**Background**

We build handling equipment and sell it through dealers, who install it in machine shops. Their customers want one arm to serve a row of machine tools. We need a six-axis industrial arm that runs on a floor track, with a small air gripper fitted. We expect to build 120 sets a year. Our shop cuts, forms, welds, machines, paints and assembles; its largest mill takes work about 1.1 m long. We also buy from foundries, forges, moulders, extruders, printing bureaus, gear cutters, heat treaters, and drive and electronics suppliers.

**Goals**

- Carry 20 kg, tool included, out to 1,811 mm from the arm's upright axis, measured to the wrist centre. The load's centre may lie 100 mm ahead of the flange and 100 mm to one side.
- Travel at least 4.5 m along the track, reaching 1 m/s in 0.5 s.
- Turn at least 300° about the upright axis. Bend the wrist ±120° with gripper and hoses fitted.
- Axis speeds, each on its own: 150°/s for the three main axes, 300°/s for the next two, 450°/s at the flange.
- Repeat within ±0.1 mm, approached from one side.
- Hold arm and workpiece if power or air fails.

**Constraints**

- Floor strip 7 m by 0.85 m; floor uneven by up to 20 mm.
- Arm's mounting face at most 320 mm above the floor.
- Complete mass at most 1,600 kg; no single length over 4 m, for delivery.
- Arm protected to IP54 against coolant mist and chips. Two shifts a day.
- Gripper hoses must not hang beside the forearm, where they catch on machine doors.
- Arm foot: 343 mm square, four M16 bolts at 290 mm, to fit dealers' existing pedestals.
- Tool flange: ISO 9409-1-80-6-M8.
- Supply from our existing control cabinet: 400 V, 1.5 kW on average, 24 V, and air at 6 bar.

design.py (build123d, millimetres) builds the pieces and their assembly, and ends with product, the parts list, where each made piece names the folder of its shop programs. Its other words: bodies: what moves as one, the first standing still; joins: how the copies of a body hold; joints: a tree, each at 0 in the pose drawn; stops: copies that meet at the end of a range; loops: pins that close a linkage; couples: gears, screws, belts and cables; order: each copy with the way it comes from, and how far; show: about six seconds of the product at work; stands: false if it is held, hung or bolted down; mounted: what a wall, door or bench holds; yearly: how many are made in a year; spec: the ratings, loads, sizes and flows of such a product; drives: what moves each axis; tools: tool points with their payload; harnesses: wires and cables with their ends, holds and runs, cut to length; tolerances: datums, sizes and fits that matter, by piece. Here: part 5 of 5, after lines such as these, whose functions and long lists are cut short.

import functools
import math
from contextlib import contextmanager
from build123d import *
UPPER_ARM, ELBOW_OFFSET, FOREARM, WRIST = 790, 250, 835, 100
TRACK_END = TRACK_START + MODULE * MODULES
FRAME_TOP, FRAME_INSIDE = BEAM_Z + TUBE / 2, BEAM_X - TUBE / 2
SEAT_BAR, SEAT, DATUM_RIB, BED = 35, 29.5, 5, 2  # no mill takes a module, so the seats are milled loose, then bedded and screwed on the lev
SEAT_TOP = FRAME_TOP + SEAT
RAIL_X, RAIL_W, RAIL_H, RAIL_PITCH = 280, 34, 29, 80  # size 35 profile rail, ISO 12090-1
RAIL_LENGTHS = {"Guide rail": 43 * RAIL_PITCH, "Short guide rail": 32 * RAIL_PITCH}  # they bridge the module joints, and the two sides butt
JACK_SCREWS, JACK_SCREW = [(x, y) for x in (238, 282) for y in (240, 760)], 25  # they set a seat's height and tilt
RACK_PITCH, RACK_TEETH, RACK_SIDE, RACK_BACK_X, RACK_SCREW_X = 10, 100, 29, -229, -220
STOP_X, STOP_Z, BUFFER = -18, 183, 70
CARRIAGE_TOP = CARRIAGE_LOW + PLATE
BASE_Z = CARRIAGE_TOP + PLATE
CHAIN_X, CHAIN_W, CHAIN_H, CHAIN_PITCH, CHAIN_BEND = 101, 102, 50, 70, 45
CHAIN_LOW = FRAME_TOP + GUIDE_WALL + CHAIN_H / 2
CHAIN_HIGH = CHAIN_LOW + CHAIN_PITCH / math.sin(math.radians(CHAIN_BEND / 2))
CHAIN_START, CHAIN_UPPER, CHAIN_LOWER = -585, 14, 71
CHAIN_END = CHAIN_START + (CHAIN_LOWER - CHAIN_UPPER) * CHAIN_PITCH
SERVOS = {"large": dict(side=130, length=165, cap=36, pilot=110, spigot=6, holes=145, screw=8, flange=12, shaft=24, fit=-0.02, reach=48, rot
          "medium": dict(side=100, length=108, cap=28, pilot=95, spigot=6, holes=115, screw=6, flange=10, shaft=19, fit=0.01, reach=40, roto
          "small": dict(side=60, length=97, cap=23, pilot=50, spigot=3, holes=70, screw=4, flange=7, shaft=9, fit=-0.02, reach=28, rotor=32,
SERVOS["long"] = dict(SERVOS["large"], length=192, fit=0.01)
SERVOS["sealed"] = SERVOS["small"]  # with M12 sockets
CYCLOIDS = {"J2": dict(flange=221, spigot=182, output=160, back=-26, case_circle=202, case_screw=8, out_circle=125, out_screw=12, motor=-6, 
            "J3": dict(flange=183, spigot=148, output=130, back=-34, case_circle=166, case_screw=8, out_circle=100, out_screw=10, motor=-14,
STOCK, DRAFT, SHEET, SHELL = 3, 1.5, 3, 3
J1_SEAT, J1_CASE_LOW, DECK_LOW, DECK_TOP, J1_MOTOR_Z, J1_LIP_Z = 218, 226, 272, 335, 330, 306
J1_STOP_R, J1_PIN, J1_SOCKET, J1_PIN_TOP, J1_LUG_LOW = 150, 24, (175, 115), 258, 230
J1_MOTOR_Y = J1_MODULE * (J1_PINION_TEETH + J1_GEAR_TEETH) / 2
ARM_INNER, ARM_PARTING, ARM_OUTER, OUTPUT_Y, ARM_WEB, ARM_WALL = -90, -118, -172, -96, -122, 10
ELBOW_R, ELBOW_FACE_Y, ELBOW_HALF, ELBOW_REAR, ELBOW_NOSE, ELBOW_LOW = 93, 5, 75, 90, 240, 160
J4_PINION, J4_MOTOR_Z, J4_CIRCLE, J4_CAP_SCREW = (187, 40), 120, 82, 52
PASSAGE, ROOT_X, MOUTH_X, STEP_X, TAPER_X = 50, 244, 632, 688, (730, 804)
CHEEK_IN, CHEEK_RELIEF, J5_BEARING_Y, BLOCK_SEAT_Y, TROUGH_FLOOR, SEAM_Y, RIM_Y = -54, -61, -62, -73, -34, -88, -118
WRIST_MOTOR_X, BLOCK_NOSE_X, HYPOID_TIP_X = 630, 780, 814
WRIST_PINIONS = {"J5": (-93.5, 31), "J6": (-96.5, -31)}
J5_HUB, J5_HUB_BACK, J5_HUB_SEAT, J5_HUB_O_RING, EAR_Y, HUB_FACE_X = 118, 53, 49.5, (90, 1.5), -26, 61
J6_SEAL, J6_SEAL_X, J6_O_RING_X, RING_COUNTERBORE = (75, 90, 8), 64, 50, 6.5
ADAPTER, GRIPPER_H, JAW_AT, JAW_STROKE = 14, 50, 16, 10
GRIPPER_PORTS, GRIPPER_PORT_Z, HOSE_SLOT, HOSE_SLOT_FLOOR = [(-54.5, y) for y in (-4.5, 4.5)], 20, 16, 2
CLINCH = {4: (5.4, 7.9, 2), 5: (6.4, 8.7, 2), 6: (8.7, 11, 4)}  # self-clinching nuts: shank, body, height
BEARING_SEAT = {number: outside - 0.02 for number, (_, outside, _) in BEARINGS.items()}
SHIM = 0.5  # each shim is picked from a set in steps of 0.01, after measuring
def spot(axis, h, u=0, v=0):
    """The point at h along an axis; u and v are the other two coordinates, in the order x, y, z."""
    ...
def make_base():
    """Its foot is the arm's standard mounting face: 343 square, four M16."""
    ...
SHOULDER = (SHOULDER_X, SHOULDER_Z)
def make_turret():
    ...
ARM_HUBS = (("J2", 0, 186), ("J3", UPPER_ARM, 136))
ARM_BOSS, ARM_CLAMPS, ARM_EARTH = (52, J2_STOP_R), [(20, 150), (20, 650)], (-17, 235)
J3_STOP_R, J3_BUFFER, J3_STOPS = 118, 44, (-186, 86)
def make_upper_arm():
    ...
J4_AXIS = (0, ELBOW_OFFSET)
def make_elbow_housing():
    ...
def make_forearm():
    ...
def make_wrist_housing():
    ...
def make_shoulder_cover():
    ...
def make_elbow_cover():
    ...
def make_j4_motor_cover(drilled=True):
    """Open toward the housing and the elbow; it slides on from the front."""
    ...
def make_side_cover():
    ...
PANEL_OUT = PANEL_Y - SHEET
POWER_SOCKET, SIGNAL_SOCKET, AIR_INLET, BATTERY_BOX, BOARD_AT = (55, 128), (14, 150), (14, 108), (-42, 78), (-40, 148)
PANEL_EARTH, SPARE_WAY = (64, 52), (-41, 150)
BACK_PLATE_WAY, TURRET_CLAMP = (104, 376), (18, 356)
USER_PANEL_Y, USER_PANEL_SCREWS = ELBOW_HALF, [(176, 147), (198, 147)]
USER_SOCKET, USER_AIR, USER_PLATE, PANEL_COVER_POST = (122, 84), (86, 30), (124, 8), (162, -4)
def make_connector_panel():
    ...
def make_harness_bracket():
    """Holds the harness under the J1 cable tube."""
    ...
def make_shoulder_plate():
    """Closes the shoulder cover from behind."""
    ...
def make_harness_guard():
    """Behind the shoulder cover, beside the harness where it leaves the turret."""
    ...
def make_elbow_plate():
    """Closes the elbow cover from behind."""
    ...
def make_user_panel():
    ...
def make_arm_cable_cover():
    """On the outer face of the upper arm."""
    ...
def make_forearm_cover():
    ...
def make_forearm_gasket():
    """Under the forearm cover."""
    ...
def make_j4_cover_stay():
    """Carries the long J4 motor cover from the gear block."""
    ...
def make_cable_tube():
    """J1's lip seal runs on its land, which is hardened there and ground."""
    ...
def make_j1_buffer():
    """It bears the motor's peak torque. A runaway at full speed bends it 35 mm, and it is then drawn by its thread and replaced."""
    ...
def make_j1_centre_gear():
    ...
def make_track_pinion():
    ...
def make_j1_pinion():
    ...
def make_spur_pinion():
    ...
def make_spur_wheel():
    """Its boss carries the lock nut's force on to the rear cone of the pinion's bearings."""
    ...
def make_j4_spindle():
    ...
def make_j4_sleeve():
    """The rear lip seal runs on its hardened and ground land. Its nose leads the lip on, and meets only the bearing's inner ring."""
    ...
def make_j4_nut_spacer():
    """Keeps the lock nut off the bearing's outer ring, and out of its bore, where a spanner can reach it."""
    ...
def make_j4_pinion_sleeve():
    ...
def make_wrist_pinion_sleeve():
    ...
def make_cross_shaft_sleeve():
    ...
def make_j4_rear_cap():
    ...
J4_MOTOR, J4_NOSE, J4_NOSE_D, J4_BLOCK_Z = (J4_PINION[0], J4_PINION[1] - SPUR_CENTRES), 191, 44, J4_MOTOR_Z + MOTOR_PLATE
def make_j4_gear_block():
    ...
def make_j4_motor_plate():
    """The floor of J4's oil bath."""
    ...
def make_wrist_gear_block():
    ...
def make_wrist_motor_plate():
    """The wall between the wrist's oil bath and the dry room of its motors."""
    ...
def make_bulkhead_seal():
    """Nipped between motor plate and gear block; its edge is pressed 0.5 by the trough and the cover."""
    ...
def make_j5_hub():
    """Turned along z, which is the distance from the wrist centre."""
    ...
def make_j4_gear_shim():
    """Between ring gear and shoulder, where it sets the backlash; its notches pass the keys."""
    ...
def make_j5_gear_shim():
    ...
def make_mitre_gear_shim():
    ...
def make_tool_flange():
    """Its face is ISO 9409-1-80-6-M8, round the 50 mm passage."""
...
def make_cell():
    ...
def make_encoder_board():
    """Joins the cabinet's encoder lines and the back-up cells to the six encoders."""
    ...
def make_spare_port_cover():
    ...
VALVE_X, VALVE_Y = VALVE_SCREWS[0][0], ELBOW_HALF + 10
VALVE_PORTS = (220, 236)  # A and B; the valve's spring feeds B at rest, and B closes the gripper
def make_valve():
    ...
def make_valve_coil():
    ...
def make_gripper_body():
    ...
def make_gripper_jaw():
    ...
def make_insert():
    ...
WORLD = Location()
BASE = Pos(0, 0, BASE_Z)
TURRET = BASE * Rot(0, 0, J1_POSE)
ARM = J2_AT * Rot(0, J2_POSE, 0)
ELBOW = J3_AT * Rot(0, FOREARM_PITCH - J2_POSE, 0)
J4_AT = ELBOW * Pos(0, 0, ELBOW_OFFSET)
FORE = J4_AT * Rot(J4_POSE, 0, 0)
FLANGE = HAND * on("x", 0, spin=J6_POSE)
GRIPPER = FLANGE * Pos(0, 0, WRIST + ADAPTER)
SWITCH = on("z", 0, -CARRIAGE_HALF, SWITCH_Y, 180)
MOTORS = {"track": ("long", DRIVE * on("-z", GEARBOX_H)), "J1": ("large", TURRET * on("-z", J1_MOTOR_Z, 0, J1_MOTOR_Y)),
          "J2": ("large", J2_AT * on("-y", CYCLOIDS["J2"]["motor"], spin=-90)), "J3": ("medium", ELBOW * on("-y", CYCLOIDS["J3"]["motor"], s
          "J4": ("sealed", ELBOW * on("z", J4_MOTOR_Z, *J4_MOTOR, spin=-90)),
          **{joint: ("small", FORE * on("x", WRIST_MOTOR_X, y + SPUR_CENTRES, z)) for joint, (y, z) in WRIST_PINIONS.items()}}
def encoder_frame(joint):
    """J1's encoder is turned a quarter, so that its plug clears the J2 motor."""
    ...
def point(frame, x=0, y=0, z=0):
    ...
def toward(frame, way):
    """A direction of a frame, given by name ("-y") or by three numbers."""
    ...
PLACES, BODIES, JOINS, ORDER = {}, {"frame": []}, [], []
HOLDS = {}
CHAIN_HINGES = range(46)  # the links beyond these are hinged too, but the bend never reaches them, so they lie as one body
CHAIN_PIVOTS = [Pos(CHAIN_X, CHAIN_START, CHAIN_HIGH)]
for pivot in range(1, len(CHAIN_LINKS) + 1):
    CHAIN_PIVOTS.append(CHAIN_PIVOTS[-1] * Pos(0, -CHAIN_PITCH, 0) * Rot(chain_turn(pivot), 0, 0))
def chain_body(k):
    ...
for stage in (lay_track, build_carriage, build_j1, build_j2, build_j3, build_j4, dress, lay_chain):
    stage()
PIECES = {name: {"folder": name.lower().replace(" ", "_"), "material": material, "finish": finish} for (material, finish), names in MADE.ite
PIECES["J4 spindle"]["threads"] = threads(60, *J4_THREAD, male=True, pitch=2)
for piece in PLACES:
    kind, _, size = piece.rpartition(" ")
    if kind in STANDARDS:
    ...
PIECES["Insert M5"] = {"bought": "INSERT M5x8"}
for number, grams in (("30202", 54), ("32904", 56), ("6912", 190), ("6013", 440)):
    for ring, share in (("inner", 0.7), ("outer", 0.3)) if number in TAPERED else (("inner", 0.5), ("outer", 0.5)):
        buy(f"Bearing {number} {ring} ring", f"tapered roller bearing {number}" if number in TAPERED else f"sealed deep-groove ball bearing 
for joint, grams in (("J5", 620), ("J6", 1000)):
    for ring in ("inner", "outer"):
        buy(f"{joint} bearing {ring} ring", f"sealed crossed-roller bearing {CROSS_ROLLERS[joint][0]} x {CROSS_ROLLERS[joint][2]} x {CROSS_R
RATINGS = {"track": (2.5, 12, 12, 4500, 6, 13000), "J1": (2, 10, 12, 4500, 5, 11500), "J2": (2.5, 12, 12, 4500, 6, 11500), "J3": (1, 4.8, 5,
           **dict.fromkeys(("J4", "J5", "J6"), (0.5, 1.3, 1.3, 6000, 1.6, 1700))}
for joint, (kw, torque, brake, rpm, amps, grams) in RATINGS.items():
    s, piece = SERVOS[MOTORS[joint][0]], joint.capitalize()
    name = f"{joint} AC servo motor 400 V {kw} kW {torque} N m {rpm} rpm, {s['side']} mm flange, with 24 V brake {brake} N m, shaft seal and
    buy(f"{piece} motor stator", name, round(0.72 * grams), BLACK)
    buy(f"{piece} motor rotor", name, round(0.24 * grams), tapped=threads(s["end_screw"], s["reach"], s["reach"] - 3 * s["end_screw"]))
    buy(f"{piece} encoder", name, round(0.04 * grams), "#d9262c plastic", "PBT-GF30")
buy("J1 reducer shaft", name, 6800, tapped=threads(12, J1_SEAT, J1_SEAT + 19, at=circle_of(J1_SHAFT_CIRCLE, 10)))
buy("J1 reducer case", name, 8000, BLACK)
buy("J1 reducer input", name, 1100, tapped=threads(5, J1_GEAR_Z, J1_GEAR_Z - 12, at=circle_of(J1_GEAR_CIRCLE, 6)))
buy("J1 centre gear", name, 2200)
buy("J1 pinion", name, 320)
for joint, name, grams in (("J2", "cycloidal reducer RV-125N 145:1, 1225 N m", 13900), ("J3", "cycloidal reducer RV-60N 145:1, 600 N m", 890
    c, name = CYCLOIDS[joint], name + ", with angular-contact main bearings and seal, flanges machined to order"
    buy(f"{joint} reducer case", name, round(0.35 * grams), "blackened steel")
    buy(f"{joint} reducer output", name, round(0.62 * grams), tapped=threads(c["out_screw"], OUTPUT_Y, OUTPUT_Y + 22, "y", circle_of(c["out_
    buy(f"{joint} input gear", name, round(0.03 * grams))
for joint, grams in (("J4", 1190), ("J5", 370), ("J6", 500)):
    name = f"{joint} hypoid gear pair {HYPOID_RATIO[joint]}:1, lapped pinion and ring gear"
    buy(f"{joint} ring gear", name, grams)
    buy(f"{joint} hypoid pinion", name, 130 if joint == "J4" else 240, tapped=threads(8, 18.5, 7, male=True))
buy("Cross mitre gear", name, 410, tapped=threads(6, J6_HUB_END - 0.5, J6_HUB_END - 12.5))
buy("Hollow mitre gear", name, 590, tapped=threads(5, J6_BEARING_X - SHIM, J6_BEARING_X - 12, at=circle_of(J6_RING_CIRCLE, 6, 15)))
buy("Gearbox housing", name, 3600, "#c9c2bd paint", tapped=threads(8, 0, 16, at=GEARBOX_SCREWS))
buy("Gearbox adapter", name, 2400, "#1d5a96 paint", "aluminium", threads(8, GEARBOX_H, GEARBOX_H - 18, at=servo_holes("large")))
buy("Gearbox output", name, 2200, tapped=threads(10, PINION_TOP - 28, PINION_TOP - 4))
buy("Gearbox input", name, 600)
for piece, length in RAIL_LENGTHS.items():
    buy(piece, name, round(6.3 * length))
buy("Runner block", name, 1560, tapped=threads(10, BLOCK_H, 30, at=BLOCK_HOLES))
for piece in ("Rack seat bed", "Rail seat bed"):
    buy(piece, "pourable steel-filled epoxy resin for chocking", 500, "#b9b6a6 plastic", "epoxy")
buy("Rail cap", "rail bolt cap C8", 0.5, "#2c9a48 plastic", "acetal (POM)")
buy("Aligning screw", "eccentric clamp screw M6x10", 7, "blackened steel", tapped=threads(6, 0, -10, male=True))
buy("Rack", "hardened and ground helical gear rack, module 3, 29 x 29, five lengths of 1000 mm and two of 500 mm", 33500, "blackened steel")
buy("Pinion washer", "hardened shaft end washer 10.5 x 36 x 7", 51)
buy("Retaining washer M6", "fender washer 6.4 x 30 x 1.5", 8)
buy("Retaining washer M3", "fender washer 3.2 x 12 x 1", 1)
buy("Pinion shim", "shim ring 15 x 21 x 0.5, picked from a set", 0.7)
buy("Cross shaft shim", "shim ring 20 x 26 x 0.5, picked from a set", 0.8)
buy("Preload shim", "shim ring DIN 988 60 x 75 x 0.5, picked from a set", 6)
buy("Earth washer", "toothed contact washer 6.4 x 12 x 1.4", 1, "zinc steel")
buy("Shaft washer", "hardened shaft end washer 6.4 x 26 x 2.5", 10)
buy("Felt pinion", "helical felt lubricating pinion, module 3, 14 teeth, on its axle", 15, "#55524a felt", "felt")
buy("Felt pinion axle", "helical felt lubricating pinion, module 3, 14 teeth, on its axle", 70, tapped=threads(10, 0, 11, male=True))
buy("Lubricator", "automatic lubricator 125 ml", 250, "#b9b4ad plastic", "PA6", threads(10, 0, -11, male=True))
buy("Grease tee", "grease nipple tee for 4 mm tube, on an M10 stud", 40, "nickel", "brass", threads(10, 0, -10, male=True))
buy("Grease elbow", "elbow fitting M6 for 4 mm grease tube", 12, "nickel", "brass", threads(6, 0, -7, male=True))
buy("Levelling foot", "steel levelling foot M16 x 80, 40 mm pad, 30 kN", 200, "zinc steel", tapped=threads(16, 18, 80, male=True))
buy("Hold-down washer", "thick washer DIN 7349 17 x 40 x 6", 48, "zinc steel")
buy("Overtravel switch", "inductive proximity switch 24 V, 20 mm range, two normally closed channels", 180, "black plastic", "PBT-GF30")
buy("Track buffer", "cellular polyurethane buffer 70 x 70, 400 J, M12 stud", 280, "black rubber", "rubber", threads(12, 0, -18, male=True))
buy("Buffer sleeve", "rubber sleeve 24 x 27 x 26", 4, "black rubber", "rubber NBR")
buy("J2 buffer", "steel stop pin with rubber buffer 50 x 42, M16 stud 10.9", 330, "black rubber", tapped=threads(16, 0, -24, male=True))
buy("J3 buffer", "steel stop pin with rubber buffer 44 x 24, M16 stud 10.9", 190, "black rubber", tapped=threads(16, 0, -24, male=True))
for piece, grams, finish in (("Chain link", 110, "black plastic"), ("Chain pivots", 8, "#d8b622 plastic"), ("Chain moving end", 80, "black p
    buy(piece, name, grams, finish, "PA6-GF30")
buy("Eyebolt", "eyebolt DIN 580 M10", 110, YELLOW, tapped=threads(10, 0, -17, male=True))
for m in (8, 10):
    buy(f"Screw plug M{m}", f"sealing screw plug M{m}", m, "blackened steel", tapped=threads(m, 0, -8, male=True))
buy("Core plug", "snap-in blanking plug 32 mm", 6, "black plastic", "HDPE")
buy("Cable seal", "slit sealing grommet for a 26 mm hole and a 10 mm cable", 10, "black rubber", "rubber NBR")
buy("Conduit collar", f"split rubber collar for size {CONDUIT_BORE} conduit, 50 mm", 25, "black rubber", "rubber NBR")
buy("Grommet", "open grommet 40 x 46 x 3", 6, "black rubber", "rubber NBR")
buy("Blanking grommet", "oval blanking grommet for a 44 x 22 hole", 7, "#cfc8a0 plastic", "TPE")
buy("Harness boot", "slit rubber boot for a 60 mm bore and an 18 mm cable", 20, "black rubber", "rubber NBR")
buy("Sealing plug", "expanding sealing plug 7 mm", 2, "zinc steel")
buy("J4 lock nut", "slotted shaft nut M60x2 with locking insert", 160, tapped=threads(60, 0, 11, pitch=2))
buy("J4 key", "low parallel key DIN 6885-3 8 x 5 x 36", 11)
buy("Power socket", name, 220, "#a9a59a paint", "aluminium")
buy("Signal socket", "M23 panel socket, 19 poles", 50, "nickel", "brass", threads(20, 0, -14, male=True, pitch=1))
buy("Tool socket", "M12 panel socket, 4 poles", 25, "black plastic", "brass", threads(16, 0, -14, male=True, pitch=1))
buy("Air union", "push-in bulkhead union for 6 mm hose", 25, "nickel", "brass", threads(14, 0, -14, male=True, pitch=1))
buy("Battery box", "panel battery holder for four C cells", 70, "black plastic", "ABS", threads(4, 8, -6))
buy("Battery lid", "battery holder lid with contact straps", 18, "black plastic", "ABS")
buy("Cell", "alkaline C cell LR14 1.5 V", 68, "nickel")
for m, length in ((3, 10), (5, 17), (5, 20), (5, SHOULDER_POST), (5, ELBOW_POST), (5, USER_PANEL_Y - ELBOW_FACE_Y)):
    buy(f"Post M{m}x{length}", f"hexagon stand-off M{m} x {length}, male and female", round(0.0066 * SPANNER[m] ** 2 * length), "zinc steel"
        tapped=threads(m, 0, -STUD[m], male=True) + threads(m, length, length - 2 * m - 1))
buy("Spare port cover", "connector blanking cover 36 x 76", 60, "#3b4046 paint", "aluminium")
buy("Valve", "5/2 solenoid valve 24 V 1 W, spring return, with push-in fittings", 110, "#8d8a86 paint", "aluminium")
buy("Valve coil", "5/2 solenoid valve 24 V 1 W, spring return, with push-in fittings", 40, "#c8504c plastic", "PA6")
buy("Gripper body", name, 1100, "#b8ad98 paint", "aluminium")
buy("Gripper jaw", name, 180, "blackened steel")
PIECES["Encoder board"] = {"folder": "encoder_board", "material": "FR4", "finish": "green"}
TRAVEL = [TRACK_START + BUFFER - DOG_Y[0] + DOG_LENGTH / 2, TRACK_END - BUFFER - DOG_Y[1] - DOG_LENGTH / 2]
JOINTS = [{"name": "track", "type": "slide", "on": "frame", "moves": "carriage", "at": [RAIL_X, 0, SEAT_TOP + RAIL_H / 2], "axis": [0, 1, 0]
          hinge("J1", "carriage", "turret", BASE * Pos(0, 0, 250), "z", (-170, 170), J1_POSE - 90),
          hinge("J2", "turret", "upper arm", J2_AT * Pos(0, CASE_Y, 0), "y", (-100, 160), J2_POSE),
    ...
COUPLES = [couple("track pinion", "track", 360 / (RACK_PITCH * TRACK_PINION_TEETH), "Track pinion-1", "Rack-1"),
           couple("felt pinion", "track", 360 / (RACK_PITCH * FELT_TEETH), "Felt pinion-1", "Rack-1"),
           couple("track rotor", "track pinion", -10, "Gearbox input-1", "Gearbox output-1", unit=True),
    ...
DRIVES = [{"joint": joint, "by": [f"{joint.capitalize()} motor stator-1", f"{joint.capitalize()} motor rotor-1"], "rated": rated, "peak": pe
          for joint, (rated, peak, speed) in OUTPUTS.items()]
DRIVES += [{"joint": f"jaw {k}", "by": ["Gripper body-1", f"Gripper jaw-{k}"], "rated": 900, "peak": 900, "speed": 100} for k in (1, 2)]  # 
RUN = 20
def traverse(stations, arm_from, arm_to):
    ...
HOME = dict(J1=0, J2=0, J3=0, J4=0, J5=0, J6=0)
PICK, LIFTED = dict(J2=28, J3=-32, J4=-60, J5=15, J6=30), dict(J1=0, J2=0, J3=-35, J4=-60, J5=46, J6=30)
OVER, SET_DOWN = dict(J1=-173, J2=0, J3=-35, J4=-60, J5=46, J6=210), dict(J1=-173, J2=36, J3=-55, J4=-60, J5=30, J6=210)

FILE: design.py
OPEN, SHUT = {"jaw 1": JAW_STROKE - 1, "jaw 2": JAW_STROKE - 1}, {"jaw 1": 0, "jaw 2": 0}
SHOW = [{"move": {**PICK, **OPEN}, "seconds": 1}, {"move": SHUT, "seconds": 0.3}, {"move": LIFTED, "seconds": 0.7}, *traverse(range(1, RUN + 1), LIFTED, OVER),
        {"move": SET_DOWN, "seconds": 0.8}, {"move": OPEN, "seconds": 0.3}, *traverse(range(RUN - 1, -1, -1), SET_DOWN, HOME), {"move": SHUT, "seconds": 0.3}]


# ================================================================ tolerances
def pilot(d, axis, h, u=0, v=0, position=0.06, size="H7"):
    return {"at": spot(axis, h, u, v), "d": d, "size": size, "position": position, "ra": 1.6}


PILOTS = {"Base": [pilot(160, "z", J1_SEAT + 2), pilot(J1_PIN, "z", J1_SOCKET[0] - 20, 0, J1_STOP_R, 0.2)],
          "Turret": [pilot(180, "z", DECK_LOW + 3), pilot(SERVOS["large"]["pilot"], "z", J1_MOTOR_Z - 3, 0, J1_MOTOR_Y), pilot(CYCLOIDS["J2"]["spigot"], "y", O_RING_Y, *SHOULDER)],
          "Upper arm": [pilot(CYCLOIDS[joint]["output"], "y", OUTPUT_Y + 2, 0, z, 0.12) for joint, z, _ in ARM_HUBS],
          "Elbow housing": [pilot(CYCLOIDS["J3"]["spigot"], "y", O_RING_Y), pilot(BEARING_SEAT["6013"], "x", 215, *J4_AXIS, size="JS7"), pilot(130, "x", ELBOW_REAR + 6, *J4_AXIS),
                            pilot(J4_NOSE_D, "z", ELBOW_LOW + 15, *J4_PINION)],
          "J4 rear cap": [pilot(129.96, "z", ELBOW_REAR + 3, size="h7")],
          "Forearm": [pilot(62, "x", ROOT_X + 3), pilot(95, "y", J5_BEARING_Y - 6, FOREARM)]}
TOLERANCES = {piece: {"general": "ISO 2768-fH", "features": features} for piece, features in PILOTS.items()}
for piece, side in (("Rack seat", -1), ("Rail seat", 1)):
    face, flank = (side * RAIL_X, 40, SEAT_TOP), (side * (RAIL_X - RAIL_W / 2), 40, SEAT_TOP + DATUM_RIB / 2)
    rack = [(RACK_SCREW_X, 40, SEAT_TOP), (RACK_BACK_X, 40, SEAT_TOP + DATUM_RIB / 2)] * (side < 0)
    TOLERANCES[piece] = {"general": "ISO 2768-mH", "datums": [face, flank], "features": [{"at": at, "place": 0.02} for at in (face, flank, *rack)]}
TOLERANCES["together"] = [["End plate", "End plate"]]  # the bought racks are reamed with their seats in the same way

# ================================================================ wiring
ARM_AXES = list(MOTORS)[1:]
ENCODER_NETS = {joint: ["+5V", "0V", "BACKUP", f"{joint}_DATA_P", f"{joint}_DATA_N", "SCREEN"] for joint in MOTORS}
SIGNAL_NETS = ["+5V_IN", "0V", "CELL_LEVEL", "0V", *[net for joint in ARM_AXES for net in ENCODER_NETS[joint][3:5]], "SCREEN"]
# The cabinet, which is left out, holds the amplifiers, contactors and stop buttons. It feeds, through the chain:
#   400 V motor lines, 6 A without end and 18 A for a second: an amplifier for each of the seven motors; a stop opens their contactors
#   24 V, 4 A: a brake output for each motor (the brakes shut without current), the valve output and the overtravel chain
#   5 V (set to 5.15 for the long run), 0.6 A: the encoders, each on its own data pair; the arm's six by way of the encoder board and its 1.1 A fuse
#   earth: a screw of its own on the track, the adapter plate, the connector panel and the upper arm, and a core to each motor
#   air at 6 bar: valve and gripper
# Each encoder cable's screen has a drain wire to a pin at both ends. The board joins the screens, and earths them on the connector panel through its four steel posts.
# Four cells in the base give 6 V to the arm's encoder counters.
PHASES = (("U", "brown"), ("V", "black"), ("W", "grey"), ("PE", "green-yellow"))
BRAKE, VALVE_LINES = (("BRAKE_P", "red"), ("BRAKE_N", "blue")), (("VALVE_P", "brown"), ("VALVE_N", "blue"))
COLOURS = ["white", "brown", "green", "yellow", "grey", "pink", "blue", "red", "black", "violet", "grey-pink", "red-blue", "white-green", "brown-green", "white-yellow", "yellow-brown", "clear"]


def motor_lines(joint):
    """Net, colour, mm2 and amps of a motor's six lines, from pin 1 on."""
    amps = RATINGS[joint][4]
    size = 1 if amps > 3 else 0.5
    return [(f"{joint}_{net}", colour, size, amps * (net != "PE")) for net, colour in PHASES] + [(f"{joint}_{net}", colour, 0.25, 0.5) for net, colour in BRAKE]


POWER_LINES = [line for joint in ARM_AXES for line in motor_lines(joint)] + [(net, colour, 0.25, 0.05) for net, colour in VALVE_LINES] + [("ARM_PE", "green-yellow", 1, 0)]
# The power socket and its hood have like modules. Pins 1 to 20 are the 500 V module, which takes every motor phase; 21 to 37 are the 160 V module,
# which takes only earth and 24 V; 38 and 39 are the frame's earth contacts, which close first and open last.
POWER_POLES = {"motor": [f"{joint}_{phase}" for joint in ARM_AXES for phase in "UVW"] + ["J2_PE", "J3_PE"],
               "control": ["J4_PE", "J5_PE", "J6_PE"] + [f"{joint}_{net}" for joint in ARM_AXES for net, _ in BRAKE] + [net for net, _ in VALVE_LINES],
               "frame": ["ARM_PE", "J1_PE"]}
POWER_PIN = {net: str(k + 1) for k, net in enumerate(net for nets in POWER_POLES.values() for net in nets)}
POWER_PLUG = f"heavy-duty {len(POWER_PIN)}"


def end(copy, by, frame, at, out, **words):
    ways = {word: toward(frame, words.pop(word)) for word in ("exit", "row") if word in words}
    return {"on": copy, "by": by, "at": point(frame, *at), "out": toward(frame, out), **ways, **words}


ANGLED = {"J1 motor": "-y", "J1 encoder": "z", "track motor": "-y", "track encoder": "-y", "J4 motor": "z", "J4 encoder": "-x"}


def motor_ends(joint):
    size, frame = MOTORS[joint]
    plugs = {"small": ("Mini-Fit 2x3", "Micro-Fit 2x3"), "sealed": ("M12 power 6", "M12 8")}.get(size, ("M17 6", "M12 8"))
    words = lambda name: {"exit": ANGLED[name]} if name in ANGLED else {"row": "x"} if size == "small" else {}
    return {name: end(f"{joint.capitalize()} {piece}-1", plug, at, *socket, keyed="axis label and lead length", **words(name))
            for name, piece, plug, at, socket in zip((f"{joint} motor", f"{joint} encoder"), ("motor stator", "encoder"), plugs, (frame, encoder_frame(joint)), servo_sockets(size))}


def breakout(frame, at, way):
    return {"at": point(frame, *at), "along": toward(frame, way)}


def led(frame, *places):
    return [point(frame, *at) for at in places]


def cable(kind, d, start, finish, nets, amps=0.1):
    return {"kind": kind, "d": d, "from": start, "to": finish, "cores": [[net, str(k + 1), str(k + 1), *(("drain", 0) if net == "SCREEN" else (COLOURS[k], amps))] for k, net in enumerate(nets)]}


def power_cable(size, d):
    cores = [[net, POWER_PIN[net], POWER_PIN[net], colour, amps] for net, colour, mm2, amps in POWER_LINES if mm2 == size]
    return {"kind": f"{len(cores)}x{size} screened chain cable 600 V", "d": d, "from": "cabinet power", "to": "power", "cores": cores}


def hose(d, start, finish):
    return {"kind": {6: "PU hose 6x4 black", 4: "PU hose 4x2.5 black"}[d], "d": d, "from": start, "to": finish}


def sleeved(*via):
    """The 400 V lines have a closed sleeve over their own insulation inside the arm."""
    return {"via": list(via), "cover": "sleeve"}


def in_conduit(*via):
    return {"via": list(via), "cover": "conduit 17"}


def holds(*names):
    return {name: HOLDS[name] for name in names}


def on_panel(at, y):
    return at[0], PANEL_OUT + y, at[1]


def grease_line(runner, tee, side, *via):
    """From one side of a tee to the elbow over a runner block."""
    return {"name": f"Grease line {runner}",
            "ends": {"tee": end(f"Grease tee-{tee}", "fitting", PLACES["Grease tee"][tee - 1], (20 * side, 0, 13), (side, 0, 0)),
                     "block": end(f"Grease elbow-{runner}", "fitting", PLACES["Grease elbow"][runner - 1], (16, 0, 8), "x")},
            "holds": holds(*[name for name in via if isinstance(name, str)]), "runs": [["tee", *via, "block"]],
            "cables": [{"kind": "PA12 hose 4x2.5 white", "d": 4, "from": "tee", "to": "block"}]}


CABINET = {"cabinet power": (0, 0), "cabinet signal": (-17, 0), "cabinet track": (17, 0), "cabinet encoder": (-8, 14), "cabinet switch": (8, 14), "air supply": (0, -15), "cabinet earth": (12, -12)}
CHAIN_RUN = round((CHAIN_UPPER + CHAIN_LOWER) * CHAIN_PITCH + math.pi * (CHAIN_HIGH - CHAIN_LOW) / 2 + ANCHOR_CLAMP[1] - CHAIN_END + BRACKET_CLAMP[1] - CHAIN_START)
SIGNAL_CABLE = cable("16x0.34 screened chain cable, twisted pairs", 9.8, "cabinet signal", "signal", SIGNAL_NETS)
for core in SIGNAL_CABLE["cores"][:2]:
    core[3:] = f"{core[3]} 1 mm2", 0.5  # the encoders' supply loses 0.12 V on the way
USER_FACE = USER_PANEL_Y + SHEET
HARNESSES = [
    {"name": "Signal inlet", "after": "Encoder board-1",
     "ends": {"socket": end("Connector panel-1", "M23 19", BASE, on_panel(SIGNAL_SOCKET, 14), "y", drawn="Signal socket-1"), "board": {"board": "Encoder board-1", "ref": "J1"}},
     "runs": [{"via": ["socket", 85, "board"], "cover": "grey braid"}],  # the pairs are twisted, and the tinned copper braid ends on the screen's pin
     "wires": [[net, f"socket.{k + 1}", f"board.{k + 1}", f"0.14 mm2 PTFE {COLOURS[k]}", 0.5 if k < 2 else 0.02] for k, net in enumerate(SIGNAL_NETS)]},
    {"name": "Battery lead", "after": "Encoder board-1",
     "ends": {"box": end("Battery box-1", "lead", BASE, on_panel(BATTERY_BOX, 46), "y"), "board": {"board": "Encoder board-1", "ref": "J2"}},
     "runs": [{"via": ["box", 115, "board"], "cover": "twisted"}],
     "wires": [["CELLS", "box.1", "board.1", "AWG24 red", 0.01], ["0V", "box.2", "board.2", "AWG24 black", 0.01]]},
    {"name": "Arm", "after": "@user panel",
     "ends": {"power": end("Connector panel-1", POWER_PLUG, BASE, on_panel(POWER_SOCKET, POWER_INSERT_BACK), "y", row="z", drawn="Power socket-1", amps=10),
              "air in": end("Air union-2", "fitting", BASE, on_panel(AIR_INLET, 14), "y"),
              **{f"{joint} board": {"board": "Encoder board-1", "ref": f"J{k + 3}", "keyed": "axis label"} for k, joint in enumerate(ARM_AXES)},
              **{name: plug for joint in ARM_AXES for name, plug in motor_ends(joint).items()},
              "tool": end("User panel-1", "M12 4", ELBOW, (USER_SOCKET[0], USER_FACE - 14, USER_SOCKET[1]), "-y", drawn="Tool socket-1", fitted_in_place=True),
              "air out": end("Air union-1", "fitting", ELBOW, (USER_AIR[0], USER_FACE - 14, USER_AIR[1]), "-y"),
              "panel earth": end("Earth screw M6x8-1", "ring M6", BASE, on_panel(PANEL_EARTH, SHEET + CLINCH[6][2]), "z", row="y"),
              "arm earth": end("Earth screw M6x10-3", "ring M6", ARM, (ARM_EARTH[0], ARM_OUTER, ARM_EARTH[1]), "-z", row="-y")},
     "holds": {**holds("base", "turret", "deck", "arm low", "arm top", "elbow", "wrist lines", "seal"),
               "shoulder": breakout(TURRET, (BACK_PLATE_WAY[0], 50, BACK_PLATE_WAY[1]), "y"), "J3 fork": breakout(ELBOW, (76, 32, -72), "-z")},
     "runs": [sleeved("power", 175, "base"), ["air in", 170, "base"], ["panel earth", 160, "base"], *[[f"{joint} board", 165, "base"] for joint in ARM_AXES],
              sleeved("base", 510, *led(BASE, (0, 45, 40), (0, 92, 85), (0, 50, 135), (0, 0, 190), (0, 0, 270)), "turret"),
              sleeved("turret", 165, *led(TURRET, (30, 13, 395), (80, 12, 380)), "shoulder"),
              sleeved("shoulder", 170, *led(TURRET, (104, 150, 385)), "J1 motor"), ["shoulder", 265, *led(TURRET, (88, 140, 372), (40, 180, 410)), "J1 encoder"],
              sleeved("shoulder", 70, "J2 motor"), ["shoulder", 180, *led(TURRET, (135, 150, 380)), "J2 encoder"],
              sleeved("turret", 125, "deck"),
              in_conduit("deck", 490, *led(TURRET, (25, -185, 395), (125, -215, 500)), "arm low"),
              sleeved("arm low", 503, "arm top"), ["arm low", 80, "arm earth"],
              in_conduit("arm top", 570, *led(ELBOW, (-40, -215, 50), (100, -190, 130)), "elbow"),
              sleeved("elbow", 265, *led(ELBOW, (110, 24, 90), (84, 30, 10)), "J3 fork"),
              sleeved("J3 fork", 145, *led(ELBOW, (40, 42, -140)), "J3 motor"), ["J3 fork", 175, *led(ELBOW, (45, 72, -130)), "J3 encoder"],
              sleeved("elbow", 100, "J4 motor"), ["elbow", 180, *led(ELBOW, (138, 45, 70)), "J4 encoder"],
              ["elbow", 120, "tool"], ["elbow", 160, *led(ELBOW, (126, 20, 70)), "air out"],
              sleeved("elbow", 203, *led(ELBOW, (126, 22, 116), (72, 24, 138)), "wrist lines"),
              sleeved("wrist lines", 415, *led(J4_AT, (100, 0, -10), (250, -4, -8)), *led(FORE, (360, -40, 0)), "seal"),
              *[["seal", 110, f"{joint} {kind}"] for joint in WRIST_PINIONS for kind in ("motor", "encoder")]],
     "wires": [[net, f"power.{POWER_PIN[net]}", f"{joint} motor.{k + 1}", f"{size} mm2 PTFE flex 600 V {colour}", amps] for joint in ARM_AXES for k, (net, colour, size, amps) in enumerate(motor_lines(joint))]
     + [[net, f"power.{POWER_PIN[net]}", f"tool.{k + 1}", f"0.25 mm2 PTFE flex 600 V {colour}", 0.05] for k, (net, colour) in enumerate(VALVE_LINES)]
     + [["ARM_PE", start, finish, "1 mm2 PTFE flex 600 V green-yellow", 0] for start, finish in ((f"power.{POWER_PIN['ARM_PE']}", "panel earth.1"), ("panel earth.1", "arm earth.1"))],
     "cables": [cable("5x0.14 screened robot cable, data pair twisted", 3.8, f"{joint} board", f"{joint} encoder", ENCODER_NETS[joint], 0.08) for joint in ARM_AXES] + [hose(6, "air in", "air out")]},
    {"name": "Valve cable",
     "ends": {"plug": end("Tool socket-1", "M12 4", ELBOW, (USER_SOCKET[0], USER_FACE + 12, USER_SOCKET[1]), "y", exit="x"), "coil": end("Valve coil-1", "lead", ELBOW, (VALVE_X + 24, VALVE_Y + 2, 200), "-z")},
     "runs": [["plug", 145, "coil"]], "cables": [cable("2x0.25 cable", 4.5, "plug", "coil", [net for net, _ in VALVE_LINES], 0.05)]},
    {"name": "Valve hose",
     "ends": {"panel": end("Air union-1", "fitting", ELBOW, (USER_AIR[0], USER_FACE + 14, USER_AIR[1]), "y"), "valve": end("Valve-1", "fitting", ELBOW, (VALVE_X - 6, VALVE_Y, 184), "-z")},
     "runs": [["panel", 230, *led(ELBOW, (72, 128, 75)), "valve"]], "cables": [hose(6, "panel", "valve")]},
    {"name": "Gripper hoses", "after": "Tool adapter-1",
     "ends": {**{f"valve {k}": end("Valve-1", "fitting", ELBOW, (VALVE_X - 27, VALVE_Y, z), "-x") for k, z in zip("AB", VALVE_PORTS)},
              **{f"gripper {k}": end("Gripper body-1", "fitting", GRIPPER, (*at, GRIPPER_PORT_Z), "-z", after="Gripper body-1") for k, at in zip("AB", GRIPPER_PORTS)}},
     "holds": {**holds("tool lines"), "flange": {"by": "Conduit collar-1", **breakout(FLANGE, (0, 0, CONDUIT_COLLAR), "z")}},
     "runs": [["valve A", 89, "tool lines"], ["valve B", 78, "tool lines"],
              {"via": ["tool lines", 930, *led(J4_AT, (100, 3, 6), (250, 3, 6)), *led(FORE, (480, 8, 0), (700, 4, 0)), "flange"], "cover": f"white conduit {CONDUIT_BORE}"},
              *[["flange", 98, *led(GRIPPER, (-20, y, -8), (-42, y, -8)), f"gripper {k}"] for k, (_, y) in zip("AB", GRIPPER_PORTS)]],
     "cables": [hose(4, f"valve {k}", f"gripper {k}") for k in "AB"]},
    {"name": "Track",
     "ends": {**{name: {"by": "open", "at": point(Pos(*HOLDS["chain foot"]["at"]), x, 120, z), "out": [0, -1, 0]} for name, (x, z) in CABINET.items()},
              "power": end("Power socket-1", POWER_PLUG, BASE, on_panel(POWER_SOCKET, -28), "-y", row="z", amps=10),
              "signal": end("Signal socket-1", "M23 19", BASE, on_panel(SIGNAL_SOCKET, -20), "-y"),
              "air": end("Air union-2", "fitting", BASE, on_panel(AIR_INLET, -14), "-y"),
              "switch": end("Overtravel switch-1", "M12 4", SWITCH, (20, 0, CARRIAGE_TOP + 14), "z", exit="-x"), **motor_ends("track"),
              "earth": end("Earth screw M6x10-2", "ring M6", WORLD, (*CARRIAGE_EARTH, BASE_Z), "-y", row="z")},
     "holds": {**{name: {**HOLDS[name], "along": [0, -1, 0]} for name in ("chain foot", "chain top")}, **holds("switch 1", "switch 2")},
     "runs": [*[[name, 123 if any(off) else 120.5, "chain foot"] for name, off in CABINET.items()], {"via": ["chain foot", CHAIN_RUN, "chain top"], "chain": True},
              ["chain top", 205, "power"], ["chain top", 235, "signal"], ["chain top", 290, "air"], ["chain top", 265, "earth"],
              ["chain top", 366, [20, -365, 468], "track motor"], ["chain top", 482, [10, -350, 515], "track encoder"],
              ["chain top", 305, [40, -360, 320], "switch 2", 260, "switch 1", 125, "switch"]],
     "wires": [["PE", "cabinet earth.1", "earth.1", "4 mm2 flex green-yellow"]],
     "cables": [power_cable(1, 10), power_cable(0.5, 11), power_cable(0.25, 8.4), SIGNAL_CABLE,
                {"kind": "6x1 screened chain cable 600 V", "d": 8.8, "from": "cabinet track", "to": "track motor", "cores": [[net, str(k + 1), str(k + 1), colour, amps] for k, (net, colour, _, amps) in enumerate(motor_lines("track"))]},
                cable("5x0.25 screened chain cable, data pair twisted", 5.2, "cabinet encoder", "track encoder", ENCODER_NETS["track"], 0.08),
                cable("4x0.25 chain cable", 4.7, "cabinet switch", "switch", ["+24V", "OVERTRAVEL_2", "0V", "OVERTRAVEL_1"], 0.05), hose(6, "air supply", "air")]},
    {"name": "Track earth",
     "ends": {"cabinet": {"by": "open", "at": [FRAME_EARTH[0], TRACK_END + 70, FRAME_TOP + 4], "out": [0, -1, 0]}, "screw": end("Earth screw M6x10-1", "ring M6", WORLD, (*FRAME_EARTH, FRAME_TOP), "y", row="z")},
     "runs": [["cabinet", 100, "screw"]], "wires": [["PE", "cabinet.1", "screw.1", "4 mm2 flex green-yellow"]]},
    grease_line(1, 1, -1, 130, "grease 1", 331, "grease 2", 135), grease_line(2, 2, -1, 420, [246, 100, CARRIAGE_TOP + 6], "grease 3", 331, "grease 4", 135), grease_line(3, 1, 1, 150), grease_line(4, 2, 1, 360)]


def copies(piece, shape):
    return [at * shape for at in PLACES[piece]]


if __name__ == "__main__":
    assembly = Compound(children=[
        *copies("Cross member", make_cross_member()),  # Cross member
        *copies("Rack beam", make_beam(-1)),  # Rack beam
        *copies("Beam", make_beam(1)),  # Beam
        *copies("End plate", make_end_plate()),  # End plate
        *copies("Foot lug", make_foot_lug()),  # Foot lug
        *copies("Rack seat", make_rack_seat()),  # Rack seat
        *copies("Rail seat", make_rail_seat()),  # Rail seat
        *copies("Set screw M8x25", make_set_screw(8, JACK_SCREW)),  # Set screw M8x25
        *copies("Rack seat bed", make_seat_bed(-1)),  # Rack seat bed
        *copies("Rail seat bed", make_seat_bed(1)),  # Rail seat bed
        *copies("Dowel 12x36", make_dowel(12, 36)),  # Dowel 12x36
        *copies("Screw M16x60", make_cap_screw(16, 60)),  # Screw M16x60
        *copies("Nut M16", make_nut(16)),  # Nut M16
        *copies("Chain anchor", make_chain_anchor()),  # Chain anchor
        *copies("Levelling foot", make_levelling_foot()),  # Levelling foot
        *copies("Hold-down washer", make_ring(17, 40, 6)),  # Hold-down washer
        *copies("Stud M16x120", make_stud(16, 120)),  # Stud M16x120
        *copies("Thin nut M16", make_nut(16, 8)),  # Thin nut M16
        *copies("Floor plate", make_floor_plate()),  # Floor plate
        *copies("Short guide rail", make_guide_rail(RAIL_LENGTHS["Short guide rail"])),  # Short guide rail
        *copies("Screw M8x30", make_cap_screw(8, 30)),  # Screw M8x30
        *copies("Rail cap", make_rail_cap()),  # Rail cap
        *copies("Guide rail", make_guide_rail(RAIL_LENGTHS["Guide rail"])),  # Guide rail
        *copies("Aligning screw", make_aligning_screw()),  # Aligning screw
        *copies("Rack", make_rack()),  # Rack
        *copies("Dowel 8x40", make_dowel(8, 40)),  # Dowel 8x40
        *copies("Chain guide", make_chain_guide()),  # Chain guide
        *copies("Guide tab", make_guide_tab()),  # Guide tab
        *copies("Screw M6x10", make_cap_screw(6, 10)),  # Screw M6x10
        *copies("Switch flag", make_switch_flag()),  # Switch flag
        *copies("Screw M6x16", make_cap_screw(6, 16)),  # Screw M6x16
        *copies("Runner block", make_runner_block()),  # Runner block
        *copies("Stop plate", make_stop_plate()),  # Stop plate
        *copies("Track buffer", make_buffer(BUFFER, BUFFER, 12, 18)),  # Track buffer
        *copies("Carriage plate", make_carriage_plate()),  # Carriage plate
        *copies("Stop dog", make_stop_dog()),  # Stop dog
        *copies("Screw M12x70", make_cap_screw(12, 70)),  # Screw M12x70
        *copies("Felt pinion axle", make_felt_pinion_axle()),  # Felt pinion axle
        *copies("Felt pinion", make_felt_pinion()),  # Felt pinion
        *copies("Screw M10x30", make_cap_screw(10, 30)),  # Screw M10x30
        *copies("Gearbox input", make_gearbox_input()),  # Gearbox input
        *copies("Gearbox housing", make_gearbox_housing()),  # Gearbox housing
        *copies("Gearbox adapter", make_gearbox_adapter()),  # Gearbox adapter
        *copies("Gearbox output", make_gearbox_output()),  # Gearbox output
        *copies("Drive plate", make_drive_plate()),  # Drive plate
        *copies("Screw M8x20", make_cap_screw(8, 20)),  # Screw M8x20
        *copies("Track pinion", make_track_pinion()),  # Track pinion
        *copies("Pinion washer", make_ring(10.5, 36, 7)),  # Pinion washer
        *copies("Screw with thread lock M10x25", make_cap_screw(10, 25)),  # Screw with thread lock M10x25
        *copies("Washer M10", make_ring(10.5, 20, 2)),  # Washer M10
        *copies("Push block", make_push_block()),  # Push block
        *copies("Nut M8", make_nut(8)),  # Nut M8
        *copies("Bolt M8x40", make_hex_bolt(8, 40)),  # Bolt M8x40
        *copies("Track motor rotor", make_servo_rotor("long")),  # Track motor rotor
        *copies("Track motor stator", make_servo_stator("long")),  # Track motor stator
        *copies("Track encoder", make_servo_encoder("long")),  # Track encoder
        *copies("Screw M8x25", make_cap_screw(8, 25)),  # Screw M8x25
        *copies("Lubricator", make_lubricator()),  # Lubricator
        *copies("Grease tee", make_grease_tee()),  # Grease tee
        *copies("Grease elbow", make_grease_elbow()),  # Grease elbow
        *copies("Cable clamp 4", make_cable_clamp(4)),  # Cable clamp 4
        *copies("Overtravel switch", make_overtravel_switch()),  # Overtravel switch
        *copies("Screw M5x30", make_cap_screw(5, 30)),  # Screw M5x30
        *copies("Adapter plate", make_adapter_plate()),  # Adapter plate
        *copies("Screw M16x45", make_cap_screw(16, 45)),  # Screw M16x45
        *copies("Chain bracket", make_chain_bracket()),  # Chain bracket
        *copies("Clinch nut M6", make_clinch_nut(6)),  # Clinch nut M6
        *copies("Earth washer", make_ring(6.4, 12, 1.4)),  # Earth washer
        *copies("Earth screw M6x10", make_cap_screw(6, 10)),  # Earth screw M6x10
        *copies("Cable clamp 5", make_cable_clamp(5)),  # Cable clamp 5
        *copies("Base", make_base()),  # Base
        *copies("Sealing plug", make_sealing_plug()),  # Sealing plug
        *copies("J1 buffer", make_j1_buffer()),  # J1 buffer
        *copies("Buffer sleeve", make_ring(J1_PIN + 0.06, 27, 26)),  # Buffer sleeve
        *copies("Cable tube", make_cable_tube()),  # Cable tube
        *copies("J1 reducer shaft", make_j1_reducer_shaft()),  # J1 reducer shaft
        *copies("J1 reducer case", make_j1_reducer_case()),  # J1 reducer case
        *copies("J1 reducer input", make_j1_reducer_input()),  # J1 reducer input
        *copies("O-ring 57x2.5", make_o_ring(57, 2.5)),  # O-ring 57x2.5
        *copies("O-ring 177x2", make_o_ring(177, 2)),  # O-ring 177x2
        *copies("J1 centre gear", make_j1_centre_gear()),  # J1 centre gear
        *copies("Screw M5x20", make_cap_screw(5, 20)),  # Screw M5x20
        *copies("Turret", make_turret()),  # Turret
        *copies("Lip seal 58x72x8", make_lip_seal(58, 72, 8)),  # Lip seal 58x72x8
        *copies("Screw M10x40", make_cap_screw(10, 40)),  # Screw M10x40
        *copies("Screw M12x35", make_cap_screw(12, 35)),  # Screw M12x35
        *copies("Harness boot", make_harness_boot()),  # Harness boot
        *copies("Eyebolt", make_eyebolt()),  # Eyebolt
        *copies("Screw plug M10", make_screw_plug(10)),  # Screw plug M10
        *copies("Screw plug M8", make_screw_plug(8)),  # Screw plug M8
        *copies("Shoulder plate", make_shoulder_plate()),  # Shoulder plate
        *copies("Grommet", make_grommet()),  # Grommet
        *copies("Clinch nut M5", make_clinch_nut(5)),  # Clinch nut M5
        *copies("Harness guard", make_harness_guard()),  # Harness guard
        *copies("Screw M5x10", make_cap_screw(5, 10)),  # Screw M5x10
        *copies("Spacer 15", make_ring(6.4, 12, 15)),  # Spacer 15
        *copies("Cable clamp 18", make_cable_clamp(18)),  # Cable clamp 18
        *copies("Screw M6x25", make_cap_screw(6, 25)),  # Screw M6x25
        *copies("Spacer 40", make_ring(6.4, 12, 40)),  # Spacer 40
        *copies("Cable clamp 22", make_cable_clamp(22)),  # Cable clamp 22
        *copies("Screw M6x50", make_cap_screw(6, 50)),  # Screw M6x50
        *copies("J1 motor rotor", make_servo_rotor("large")),  # J1 motor rotor
        *copies("J1 motor stator", make_servo_stator("large")),  # J1 motor stator
        *copies("J1 encoder", make_servo_encoder("large")),  # J1 encoder
        *copies("O-ring 107x2", make_o_ring(107, 2)),  # O-ring 107x2
        *copies("J1 pinion", make_j1_pinion()),  # J1 pinion
        *copies("Retaining washer M6", make_ring(6.4, 30, 1.5)),  # Retaining washer M6
        *copies("Button screw with thread lock M6x16", make_button_screw(6, 16)),  # Button screw with thread lock M6x16
        *copies("J2 reducer case", make_cycloid_case("J2")),  # J2 reducer case
        *copies("J2 reducer output", make_cycloid_output("J2")),  # J2 reducer output
        *copies("O-ring 178x2.5", make_o_ring(178, 2.5)),  # O-ring 178x2.5
        *copies("J2 motor rotor", make_servo_rotor("large")),  # J2 motor rotor
        *copies("J2 motor stator", make_servo_stator("large")),  # J2 motor stator
        *copies("J2 encoder", make_servo_encoder("large")),  # J2 encoder
        *copies("J2 input gear", make_cycloid_input("J2")),  # J2 input gear
        *copies("Screw with thread lock M6x35", make_cap_screw(6, 35)),  # Screw with thread lock M6x35
        *copies("Screw with thread lock M8x25", make_cap_screw(8, 25)),  # Screw with thread lock M8x25
        *copies("Upper arm", make_upper_arm()),  # Upper arm
        *copies("Core plug", make_core_plug()),  # Core plug
        *copies("J2 buffer", make_buffer(50, 42, 16, 24, 10)),  # J2 buffer
        *copies("J3 buffer", make_buffer(J3_BUFFER, 24, 16, 24, 10)),  # J3 buffer
        *copies("Screw M10x20", make_cap_screw(10, 20)),  # Screw M10x20
        *copies("Screw M12x45", make_cap_screw(12, 45)),  # Screw M12x45
        *copies("Elbow housing", make_elbow_housing()),  # Elbow housing
        *copies("J3 reducer case", make_cycloid_case("J3")),  # J3 reducer case
        *copies("J3 reducer output", make_cycloid_output("J3")),  # J3 reducer output
        *copies("O-ring 144x2.5", make_o_ring(144, 2.5)),  # O-ring 144x2.5
        *copies("O-ring 127x2", make_o_ring(127, 2)),  # O-ring 127x2
        *copies("Bearing 6013 outer ring", make_bearing("6013", "outer")),  # Bearing 6013 outer ring
        *copies("Bearing 6013 inner ring", make_bearing("6013", "inner")),  # Bearing 6013 inner ring

        *copies("Lip seal 100x120x10", make_lip_seal(100, 120, 10)),  # Lip seal 100x120x10
        *copies("O-ring 44x2", make_o_ring(44, 2)),  # O-ring 44x2
        *copies("J4 gear block", make_j4_gear_block()),  # J4 gear block
        *copies("Bearing 30202 outer ring", make_tapered_bearing("30202", "outer")),  # Bearing 30202 outer ring
        *copies("Bearing 30202 inner ring", make_tapered_bearing("30202", "inner")),  # Bearing 30202 inner ring
        *copies("Pinion shim", make_ring(15.1, 21, SHIM)),  # Pinion shim
        *copies("J4 hypoid pinion", make_hypoid_pinion("J4", J4_NOSE - J4_MOTOR_Z, 106, 27)),  # J4 hypoid pinion
        *copies("J4 pinion sleeve", make_j4_pinion_sleeve()),  # J4 pinion sleeve
        *copies("Spur wheel", make_spur_wheel()),  # Spur wheel
        *copies("Lock nut M8", make_lock_nut(8)),  # Lock nut M8
        *copies("Dowel 4x16", make_dowel(4, 16)),  # Dowel 4x16
        *copies("J4 motor plate", make_j4_motor_plate()),  # J4 motor plate
        *copies("O-ring 59x2", make_o_ring(59, 2)),  # O-ring 59x2
        *copies("O-ring 53x1.5", make_o_ring(53, 1.5)),  # O-ring 53x1.5
        *copies("J4 motor rotor", make_servo_rotor("small")),  # J4 motor rotor
        *copies("J4 motor stator", make_servo_stator("sealed")),  # J4 motor stator
        *copies("J4 encoder", make_servo_encoder("sealed")),  # J4 encoder
        *copies("Spur pinion", make_spur_pinion()),  # Spur pinion
        *copies("Retaining washer M3", make_ring(3.2, 12, 1)),  # Retaining washer M3
        *copies("Button screw with thread lock M3x8", make_button_screw(3, 8)),  # Button screw with thread lock M3x8
        *copies("Screw M4x16", make_cap_screw(4, 16)),  # Screw M4x16
        *copies("Screw M6x45", make_cap_screw(6, 45)),  # Screw M6x45
        *copies("Elbow plate", make_elbow_plate()),  # Elbow plate
        *copies("J3 motor rotor", make_servo_rotor("medium")),  # J3 motor rotor
        *copies("J3 motor stator", make_servo_stator("medium")),  # J3 motor stator
        *copies("J3 encoder", make_servo_encoder("medium")),  # J3 encoder
        *copies("O-ring 92x2", make_o_ring(92, 2)),  # O-ring 92x2
        *copies("J3 input gear", make_cycloid_input("J3")),  # J3 input gear
        *copies("Screw with thread lock M6x20", make_cap_screw(6, 20)),  # Screw with thread lock M6x20
        *copies("Screw M6x20", make_cap_screw(6, 20)),  # Screw M6x20
        *copies("Forearm", make_forearm()),  # Forearm
        *copies("Lip seal 60x72x7", make_lip_seal(60, 72, 7)),  # Lip seal 60x72x7
        *copies("J5 bearing outer ring", make_crossed_roller("J5", "outer")),  # J5 bearing outer ring
        *copies("J5 bearing inner ring", make_crossed_roller("J5", "inner")),  # J5 bearing inner ring
        *copies("Screw with thread lock M4x16", make_cap_screw(4, 16)),  # Screw with thread lock M4x16
        *copies("Wrist housing", make_wrist_housing()),  # Wrist housing
        *copies("Lip seal 55x63x5", make_lip_seal(55, 63, 5)),  # Lip seal 55x63x5
        *copies("Hollow mitre gear", make_hollow_mitre_gear()),  # Hollow mitre gear
        *copies("O-ring 54x2", make_o_ring(54, 2)),  # O-ring 54x2
        *copies("Lip seal 75x90x8", make_lip_seal(*J6_SEAL)),  # Lip seal 75x90x8
        *copies("Mitre gear shim", make_mitre_gear_shim()),  # Mitre gear shim
        *copies("J6 bearing outer ring", make_crossed_roller("J6", "outer")),  # J6 bearing outer ring
        *copies("J6 bearing inner ring", make_crossed_roller("J6", "inner")),  # J6 bearing inner ring
        *copies("Screw M5x16", make_cap_screw(5, 16)),  # Screw M5x16
        *copies("Tool flange", make_tool_flange()),  # Tool flange
        *copies("J5 hub", make_j5_hub()),  # J5 hub
        *copies("O-ring 90x1.5", make_o_ring(*J5_HUB_O_RING)),  # O-ring 90x1.5
        *copies("Bearing 32904 outer ring", make_tapered_bearing("32904", "outer")),  # Bearing 32904 outer ring
        *copies("Bearing 32904 inner ring", make_tapered_bearing("32904", "inner")),  # Bearing 32904 inner ring
        *copies("Cross shaft shim", make_ring(20.1, 26, SHIM)),  # Cross shaft shim
        *copies("Cross mitre gear", make_cross_mitre_gear()),  # Cross mitre gear
        *copies("Cross shaft sleeve", make_cross_shaft_sleeve()),  # Cross shaft sleeve
        *copies("J5 gear shim", make_j5_gear_shim()),  # J5 gear shim
        *copies("J5 ring gear", make_j5_ring_gear()),  # J5 ring gear
        *copies("Screw M5x40", make_cap_screw(5, 40)),  # Screw M5x40
        *copies("Dowel 6x20", make_dowel(6, 20)),  # Dowel 6x20
        *copies("Wrist gear block", make_wrist_gear_block()),  # Wrist gear block
        *copies("J5 hypoid pinion", make_hypoid_pinion("J5", BLOCK_NOSE_X - WRIST_MOTOR_X, HYPOID_TIP_X - WRIST_MOTOR_X, 22)),  # J5 hypoid pinion
        *copies("Wrist pinion sleeve", make_wrist_pinion_sleeve()),  # Wrist pinion sleeve
        *copies("J6 hypoid pinion", make_hypoid_pinion("J6", BLOCK_NOSE_X - WRIST_MOTOR_X, HYPOID_TIP_X - WRIST_MOTOR_X, 22)),  # J6 hypoid pinion
        *copies("Wrist motor plate", make_wrist_motor_plate()),  # Wrist motor plate
        *copies("Bulkhead seal", make_bulkhead_seal()),  # Bulkhead seal
        *copies("Screw with thread lock M5x25", make_cap_screw(5, 25)),  # Screw with thread lock M5x25
        *copies("J5 motor rotor", make_servo_rotor("small")),  # J5 motor rotor
        *copies("J5 motor stator", make_servo_stator("small")),  # J5 motor stator
        *copies("J5 encoder", make_servo_encoder("small")),  # J5 encoder
        *copies("J6 motor rotor", make_servo_rotor("small")),  # J6 motor rotor
        *copies("J6 motor stator", make_servo_stator("small")),  # J6 motor stator
        *copies("J6 encoder", make_servo_encoder("small")),  # J6 encoder
        *copies("Screw with thread lock M6x30", make_cap_screw(6, 30)),  # Screw with thread lock M6x30
        *copies("J6 ring gear", make_j6_ring_gear()),  # J6 ring gear
        *copies("Shaft washer", make_ring(6.4, 26, 2.5)),  # Shaft washer
        *copies("Screw with thread lock M6x12", make_cap_screw(6, 12)),  # Screw with thread lock M6x12
        *copies("Cable seal", make_cable_seal()),  # Cable seal
        *copies("Set screw with thread lock M8x8", make_set_screw(8, 8)),  # Set screw with thread lock M8x8
        *copies("Button screw with thread lock M6x8", make_button_screw(6, 8)),  # Button screw with thread lock M6x8
        *copies("J4 spindle", make_j4_spindle()),  # J4 spindle
        *copies("J4 key", make_j4_key()),  # J4 key
        *copies("J4 gear shim", make_j4_gear_shim()),  # J4 gear shim
        *copies("J4 ring gear", make_j4_ring_gear()),  # J4 ring gear
        *copies("Preload shim", make_ring(60.1, 75, SHIM)),  # Preload shim
        *copies("O-ring 57x2", make_o_ring(57, 2)),  # O-ring 57x2
        *copies("J4 sleeve", make_j4_sleeve()),  # J4 sleeve
        *copies("J4 rear cap", make_j4_rear_cap()),  # J4 rear cap
        *copies("Lip seal 70x85x8", make_lip_seal(70, 85, 8)),  # Lip seal 70x85x8
        *copies("Bearing 6912 outer ring", make_bearing("6912", "outer")),  # Bearing 6912 outer ring
        *copies("Bearing 6912 inner ring", make_bearing("6912", "inner")),  # Bearing 6912 inner ring
        *copies("J4 nut spacer", make_j4_nut_spacer()),  # J4 nut spacer
        *copies("J4 lock nut", make_j4_lock_nut()),  # J4 lock nut
        *copies("Spacer 20", make_ring(6.4, 12, 20)),  # Spacer 20
        *copies("Cable clamp 10", make_cable_clamp(10)),  # Cable clamp 10
        *copies("Screw M6x30", make_cap_screw(6, 30)),  # Screw M6x30
        *copies("Spacer 25", make_ring(6.4, 12, 25)),  # Spacer 25
        *copies("Post M5x70", make_post(5, 70)),  # Post M5x70
        *copies("User panel", make_user_panel()),  # User panel
        *copies("Clinch nut M4", make_clinch_nut(4)),  # Clinch nut M4
        *copies("Post M5x17", make_post(5, 17)),  # Post M5x17
        *copies("Tool socket", make_bulkhead(16, 12)),  # Tool socket
        *copies("Panel nut M16", make_panel_nut(16)),  # Panel nut M16
        *copies("Air union", make_bulkhead(14, 14, 4)),  # Air union
        *copies("Panel nut M14", make_panel_nut(14)),  # Panel nut M14
        *copies("Spare port cover", make_spare_port_cover()),  # Spare port cover
        *copies("Screw M4x10", make_cap_screw(4, 10)),  # Screw M4x10
        *copies("Connector panel", make_connector_panel()),  # Connector panel
        *copies("Earth screw M6x8", make_cap_screw(6, 8)),  # Earth screw M6x8
        *copies("Blanking grommet", make_blanking_grommet()),  # Blanking grommet
        *copies("Power socket", make_power_socket()),  # Power socket
        *copies("Battery box", make_battery_box()),  # Battery box
        *copies("Signal socket", make_bulkhead(20, 20)),  # Signal socket
        *copies("Panel nut M20", make_panel_nut(20)),  # Panel nut M20
        *copies("Post M3x10", make_post(3, 10)),  # Post M3x10
        *copies("Encoder board", make_encoder_board()),  # Encoder board
        *copies("Screw M3x6", make_cap_screw(3, 6)),  # Screw M3x6
        *copies("Harness bracket", make_harness_bracket()),  # Harness bracket
        *copies("Cell", make_cell()),  # Cell
        *copies("Battery lid", make_battery_lid()),  # Battery lid
        *copies("Valve", make_valve()),  # Valve
        *copies("Valve coil", make_valve_coil()),  # Valve coil
        *copies("Screw M4x25", make_cap_screw(4, 25)),  # Screw M4x25
        *copies("Conduit collar", make_conduit_collar()),  # Conduit collar
        *copies("Dowel 8x16", make_dowel(8, 16)),  # Dowel 8x16
        *copies("Tool adapter", make_tool_adapter()),  # Tool adapter
        *copies("Screw M8x16", make_cap_screw(8, 16)),  # Screw M8x16
        *copies("Gripper body", make_gripper_body()),  # Gripper body
        *copies("Gripper jaw", make_gripper_jaw()),  # Gripper jaw
        *copies("Screw M6x35", make_cap_screw(6, 35)),  # Screw M6x35
        *copies("Finger", make_finger()),  # Finger
        *copies("Finger pad", make_finger_pad()),  # Finger pad
        *copies("Forearm gasket", make_forearm_gasket()),  # Forearm gasket
        *copies("Forearm cover", make_forearm_cover()),  # Forearm cover
        *copies("Button screw M4x16", make_button_screw(4, 16)),  # Button screw M4x16
        *copies("Arm cable cover", make_arm_cable_cover()),  # Arm cable cover
        *copies("Earth screw M6x12", make_cap_screw(6, 12)),  # Earth screw M6x12
        *copies("Shoulder cover", make_shoulder_cover()),  # Shoulder cover
        *copies("Insert M5", make_insert()),  # Insert M5
        *copies("Post M5x140", make_post(5, 140)),  # Post M5x140
        *copies("Elbow cover", make_elbow_cover()),  # Elbow cover
        *copies("Post M5x100", make_post(5, 100)),  # Post M5x100
        *copies("Post M5x20", make_post(5, 20)),  # Post M5x20
        *copies("J4 cover stay", make_j4_cover_stay()),  # J4 cover stay
        *copies("J4 motor cover", make_j4_motor_cover()),  # J4 motor cover
        *copies("Side cover", make_side_cover()),  # Side cover
        *copies("Chain moving end", make_chain_moving_end()),  # Chain moving end
        *copies("Chain fixed end", make_chain_fixed_end()),  # Chain fixed end
        *copies("Chain link", make_chain_link()),  # Chain link
        *copies("Chain pivots", make_chain_pivots()),  # Chain pivots
        *copies("Spacer 6", make_ring(6.4, 12, 6)),  # Spacer 6
        *copies("Cable clamp 30", make_cable_clamp(30)),  # Cable clamp 30
        *copies("Spacer 10", make_ring(6.4, 12, 10)),  # Spacer 10
    ])

product = {
    "name": "Six-axis industrial robot arm on a seventh-axis track",
    "yearly": 120,
    "pieces": PIECES,
    "bodies": BODIES,
    "joins": JOINS,
    "joints": JOINTS,
    "stops": [{"joint": "track", "at": at, "between": [f"Stop dog-{k + 1}", f"Track buffer-{k + 1}"]} for k, at in enumerate(TRAVEL)],
    "loops": [{"between": [chain_body(CHAIN_HINGES[-1]), "frame"], "at": point(CHAIN_PIVOTS[-1]), "axis": [1, 0, 0]}],
    "couples": COUPLES,
    "drives": DRIVES,
    "tools": [{"on": "Tool flange-1", "at": point(FLANGE, 0, 0, WRIST), "payload_kg": 20}],
    "tolerances": TOLERANCES,
    "harnesses": HARNESSES,
    "order": ORDER,
    "show": SHOW,
    "stands": False,
    "mounted": [f"Floor plate-{k + 1}" for k in range(len(PLACES["Floor plate"]))],  # the site's floor anchors are left out
    # The arm weighs 250 kg; 200 kg for the carriage and 140 kg a metre for the track are estimates.
    "spec": {"grams": 1290000, "volts": 400, "watts": 1500, "ip": 54},
}
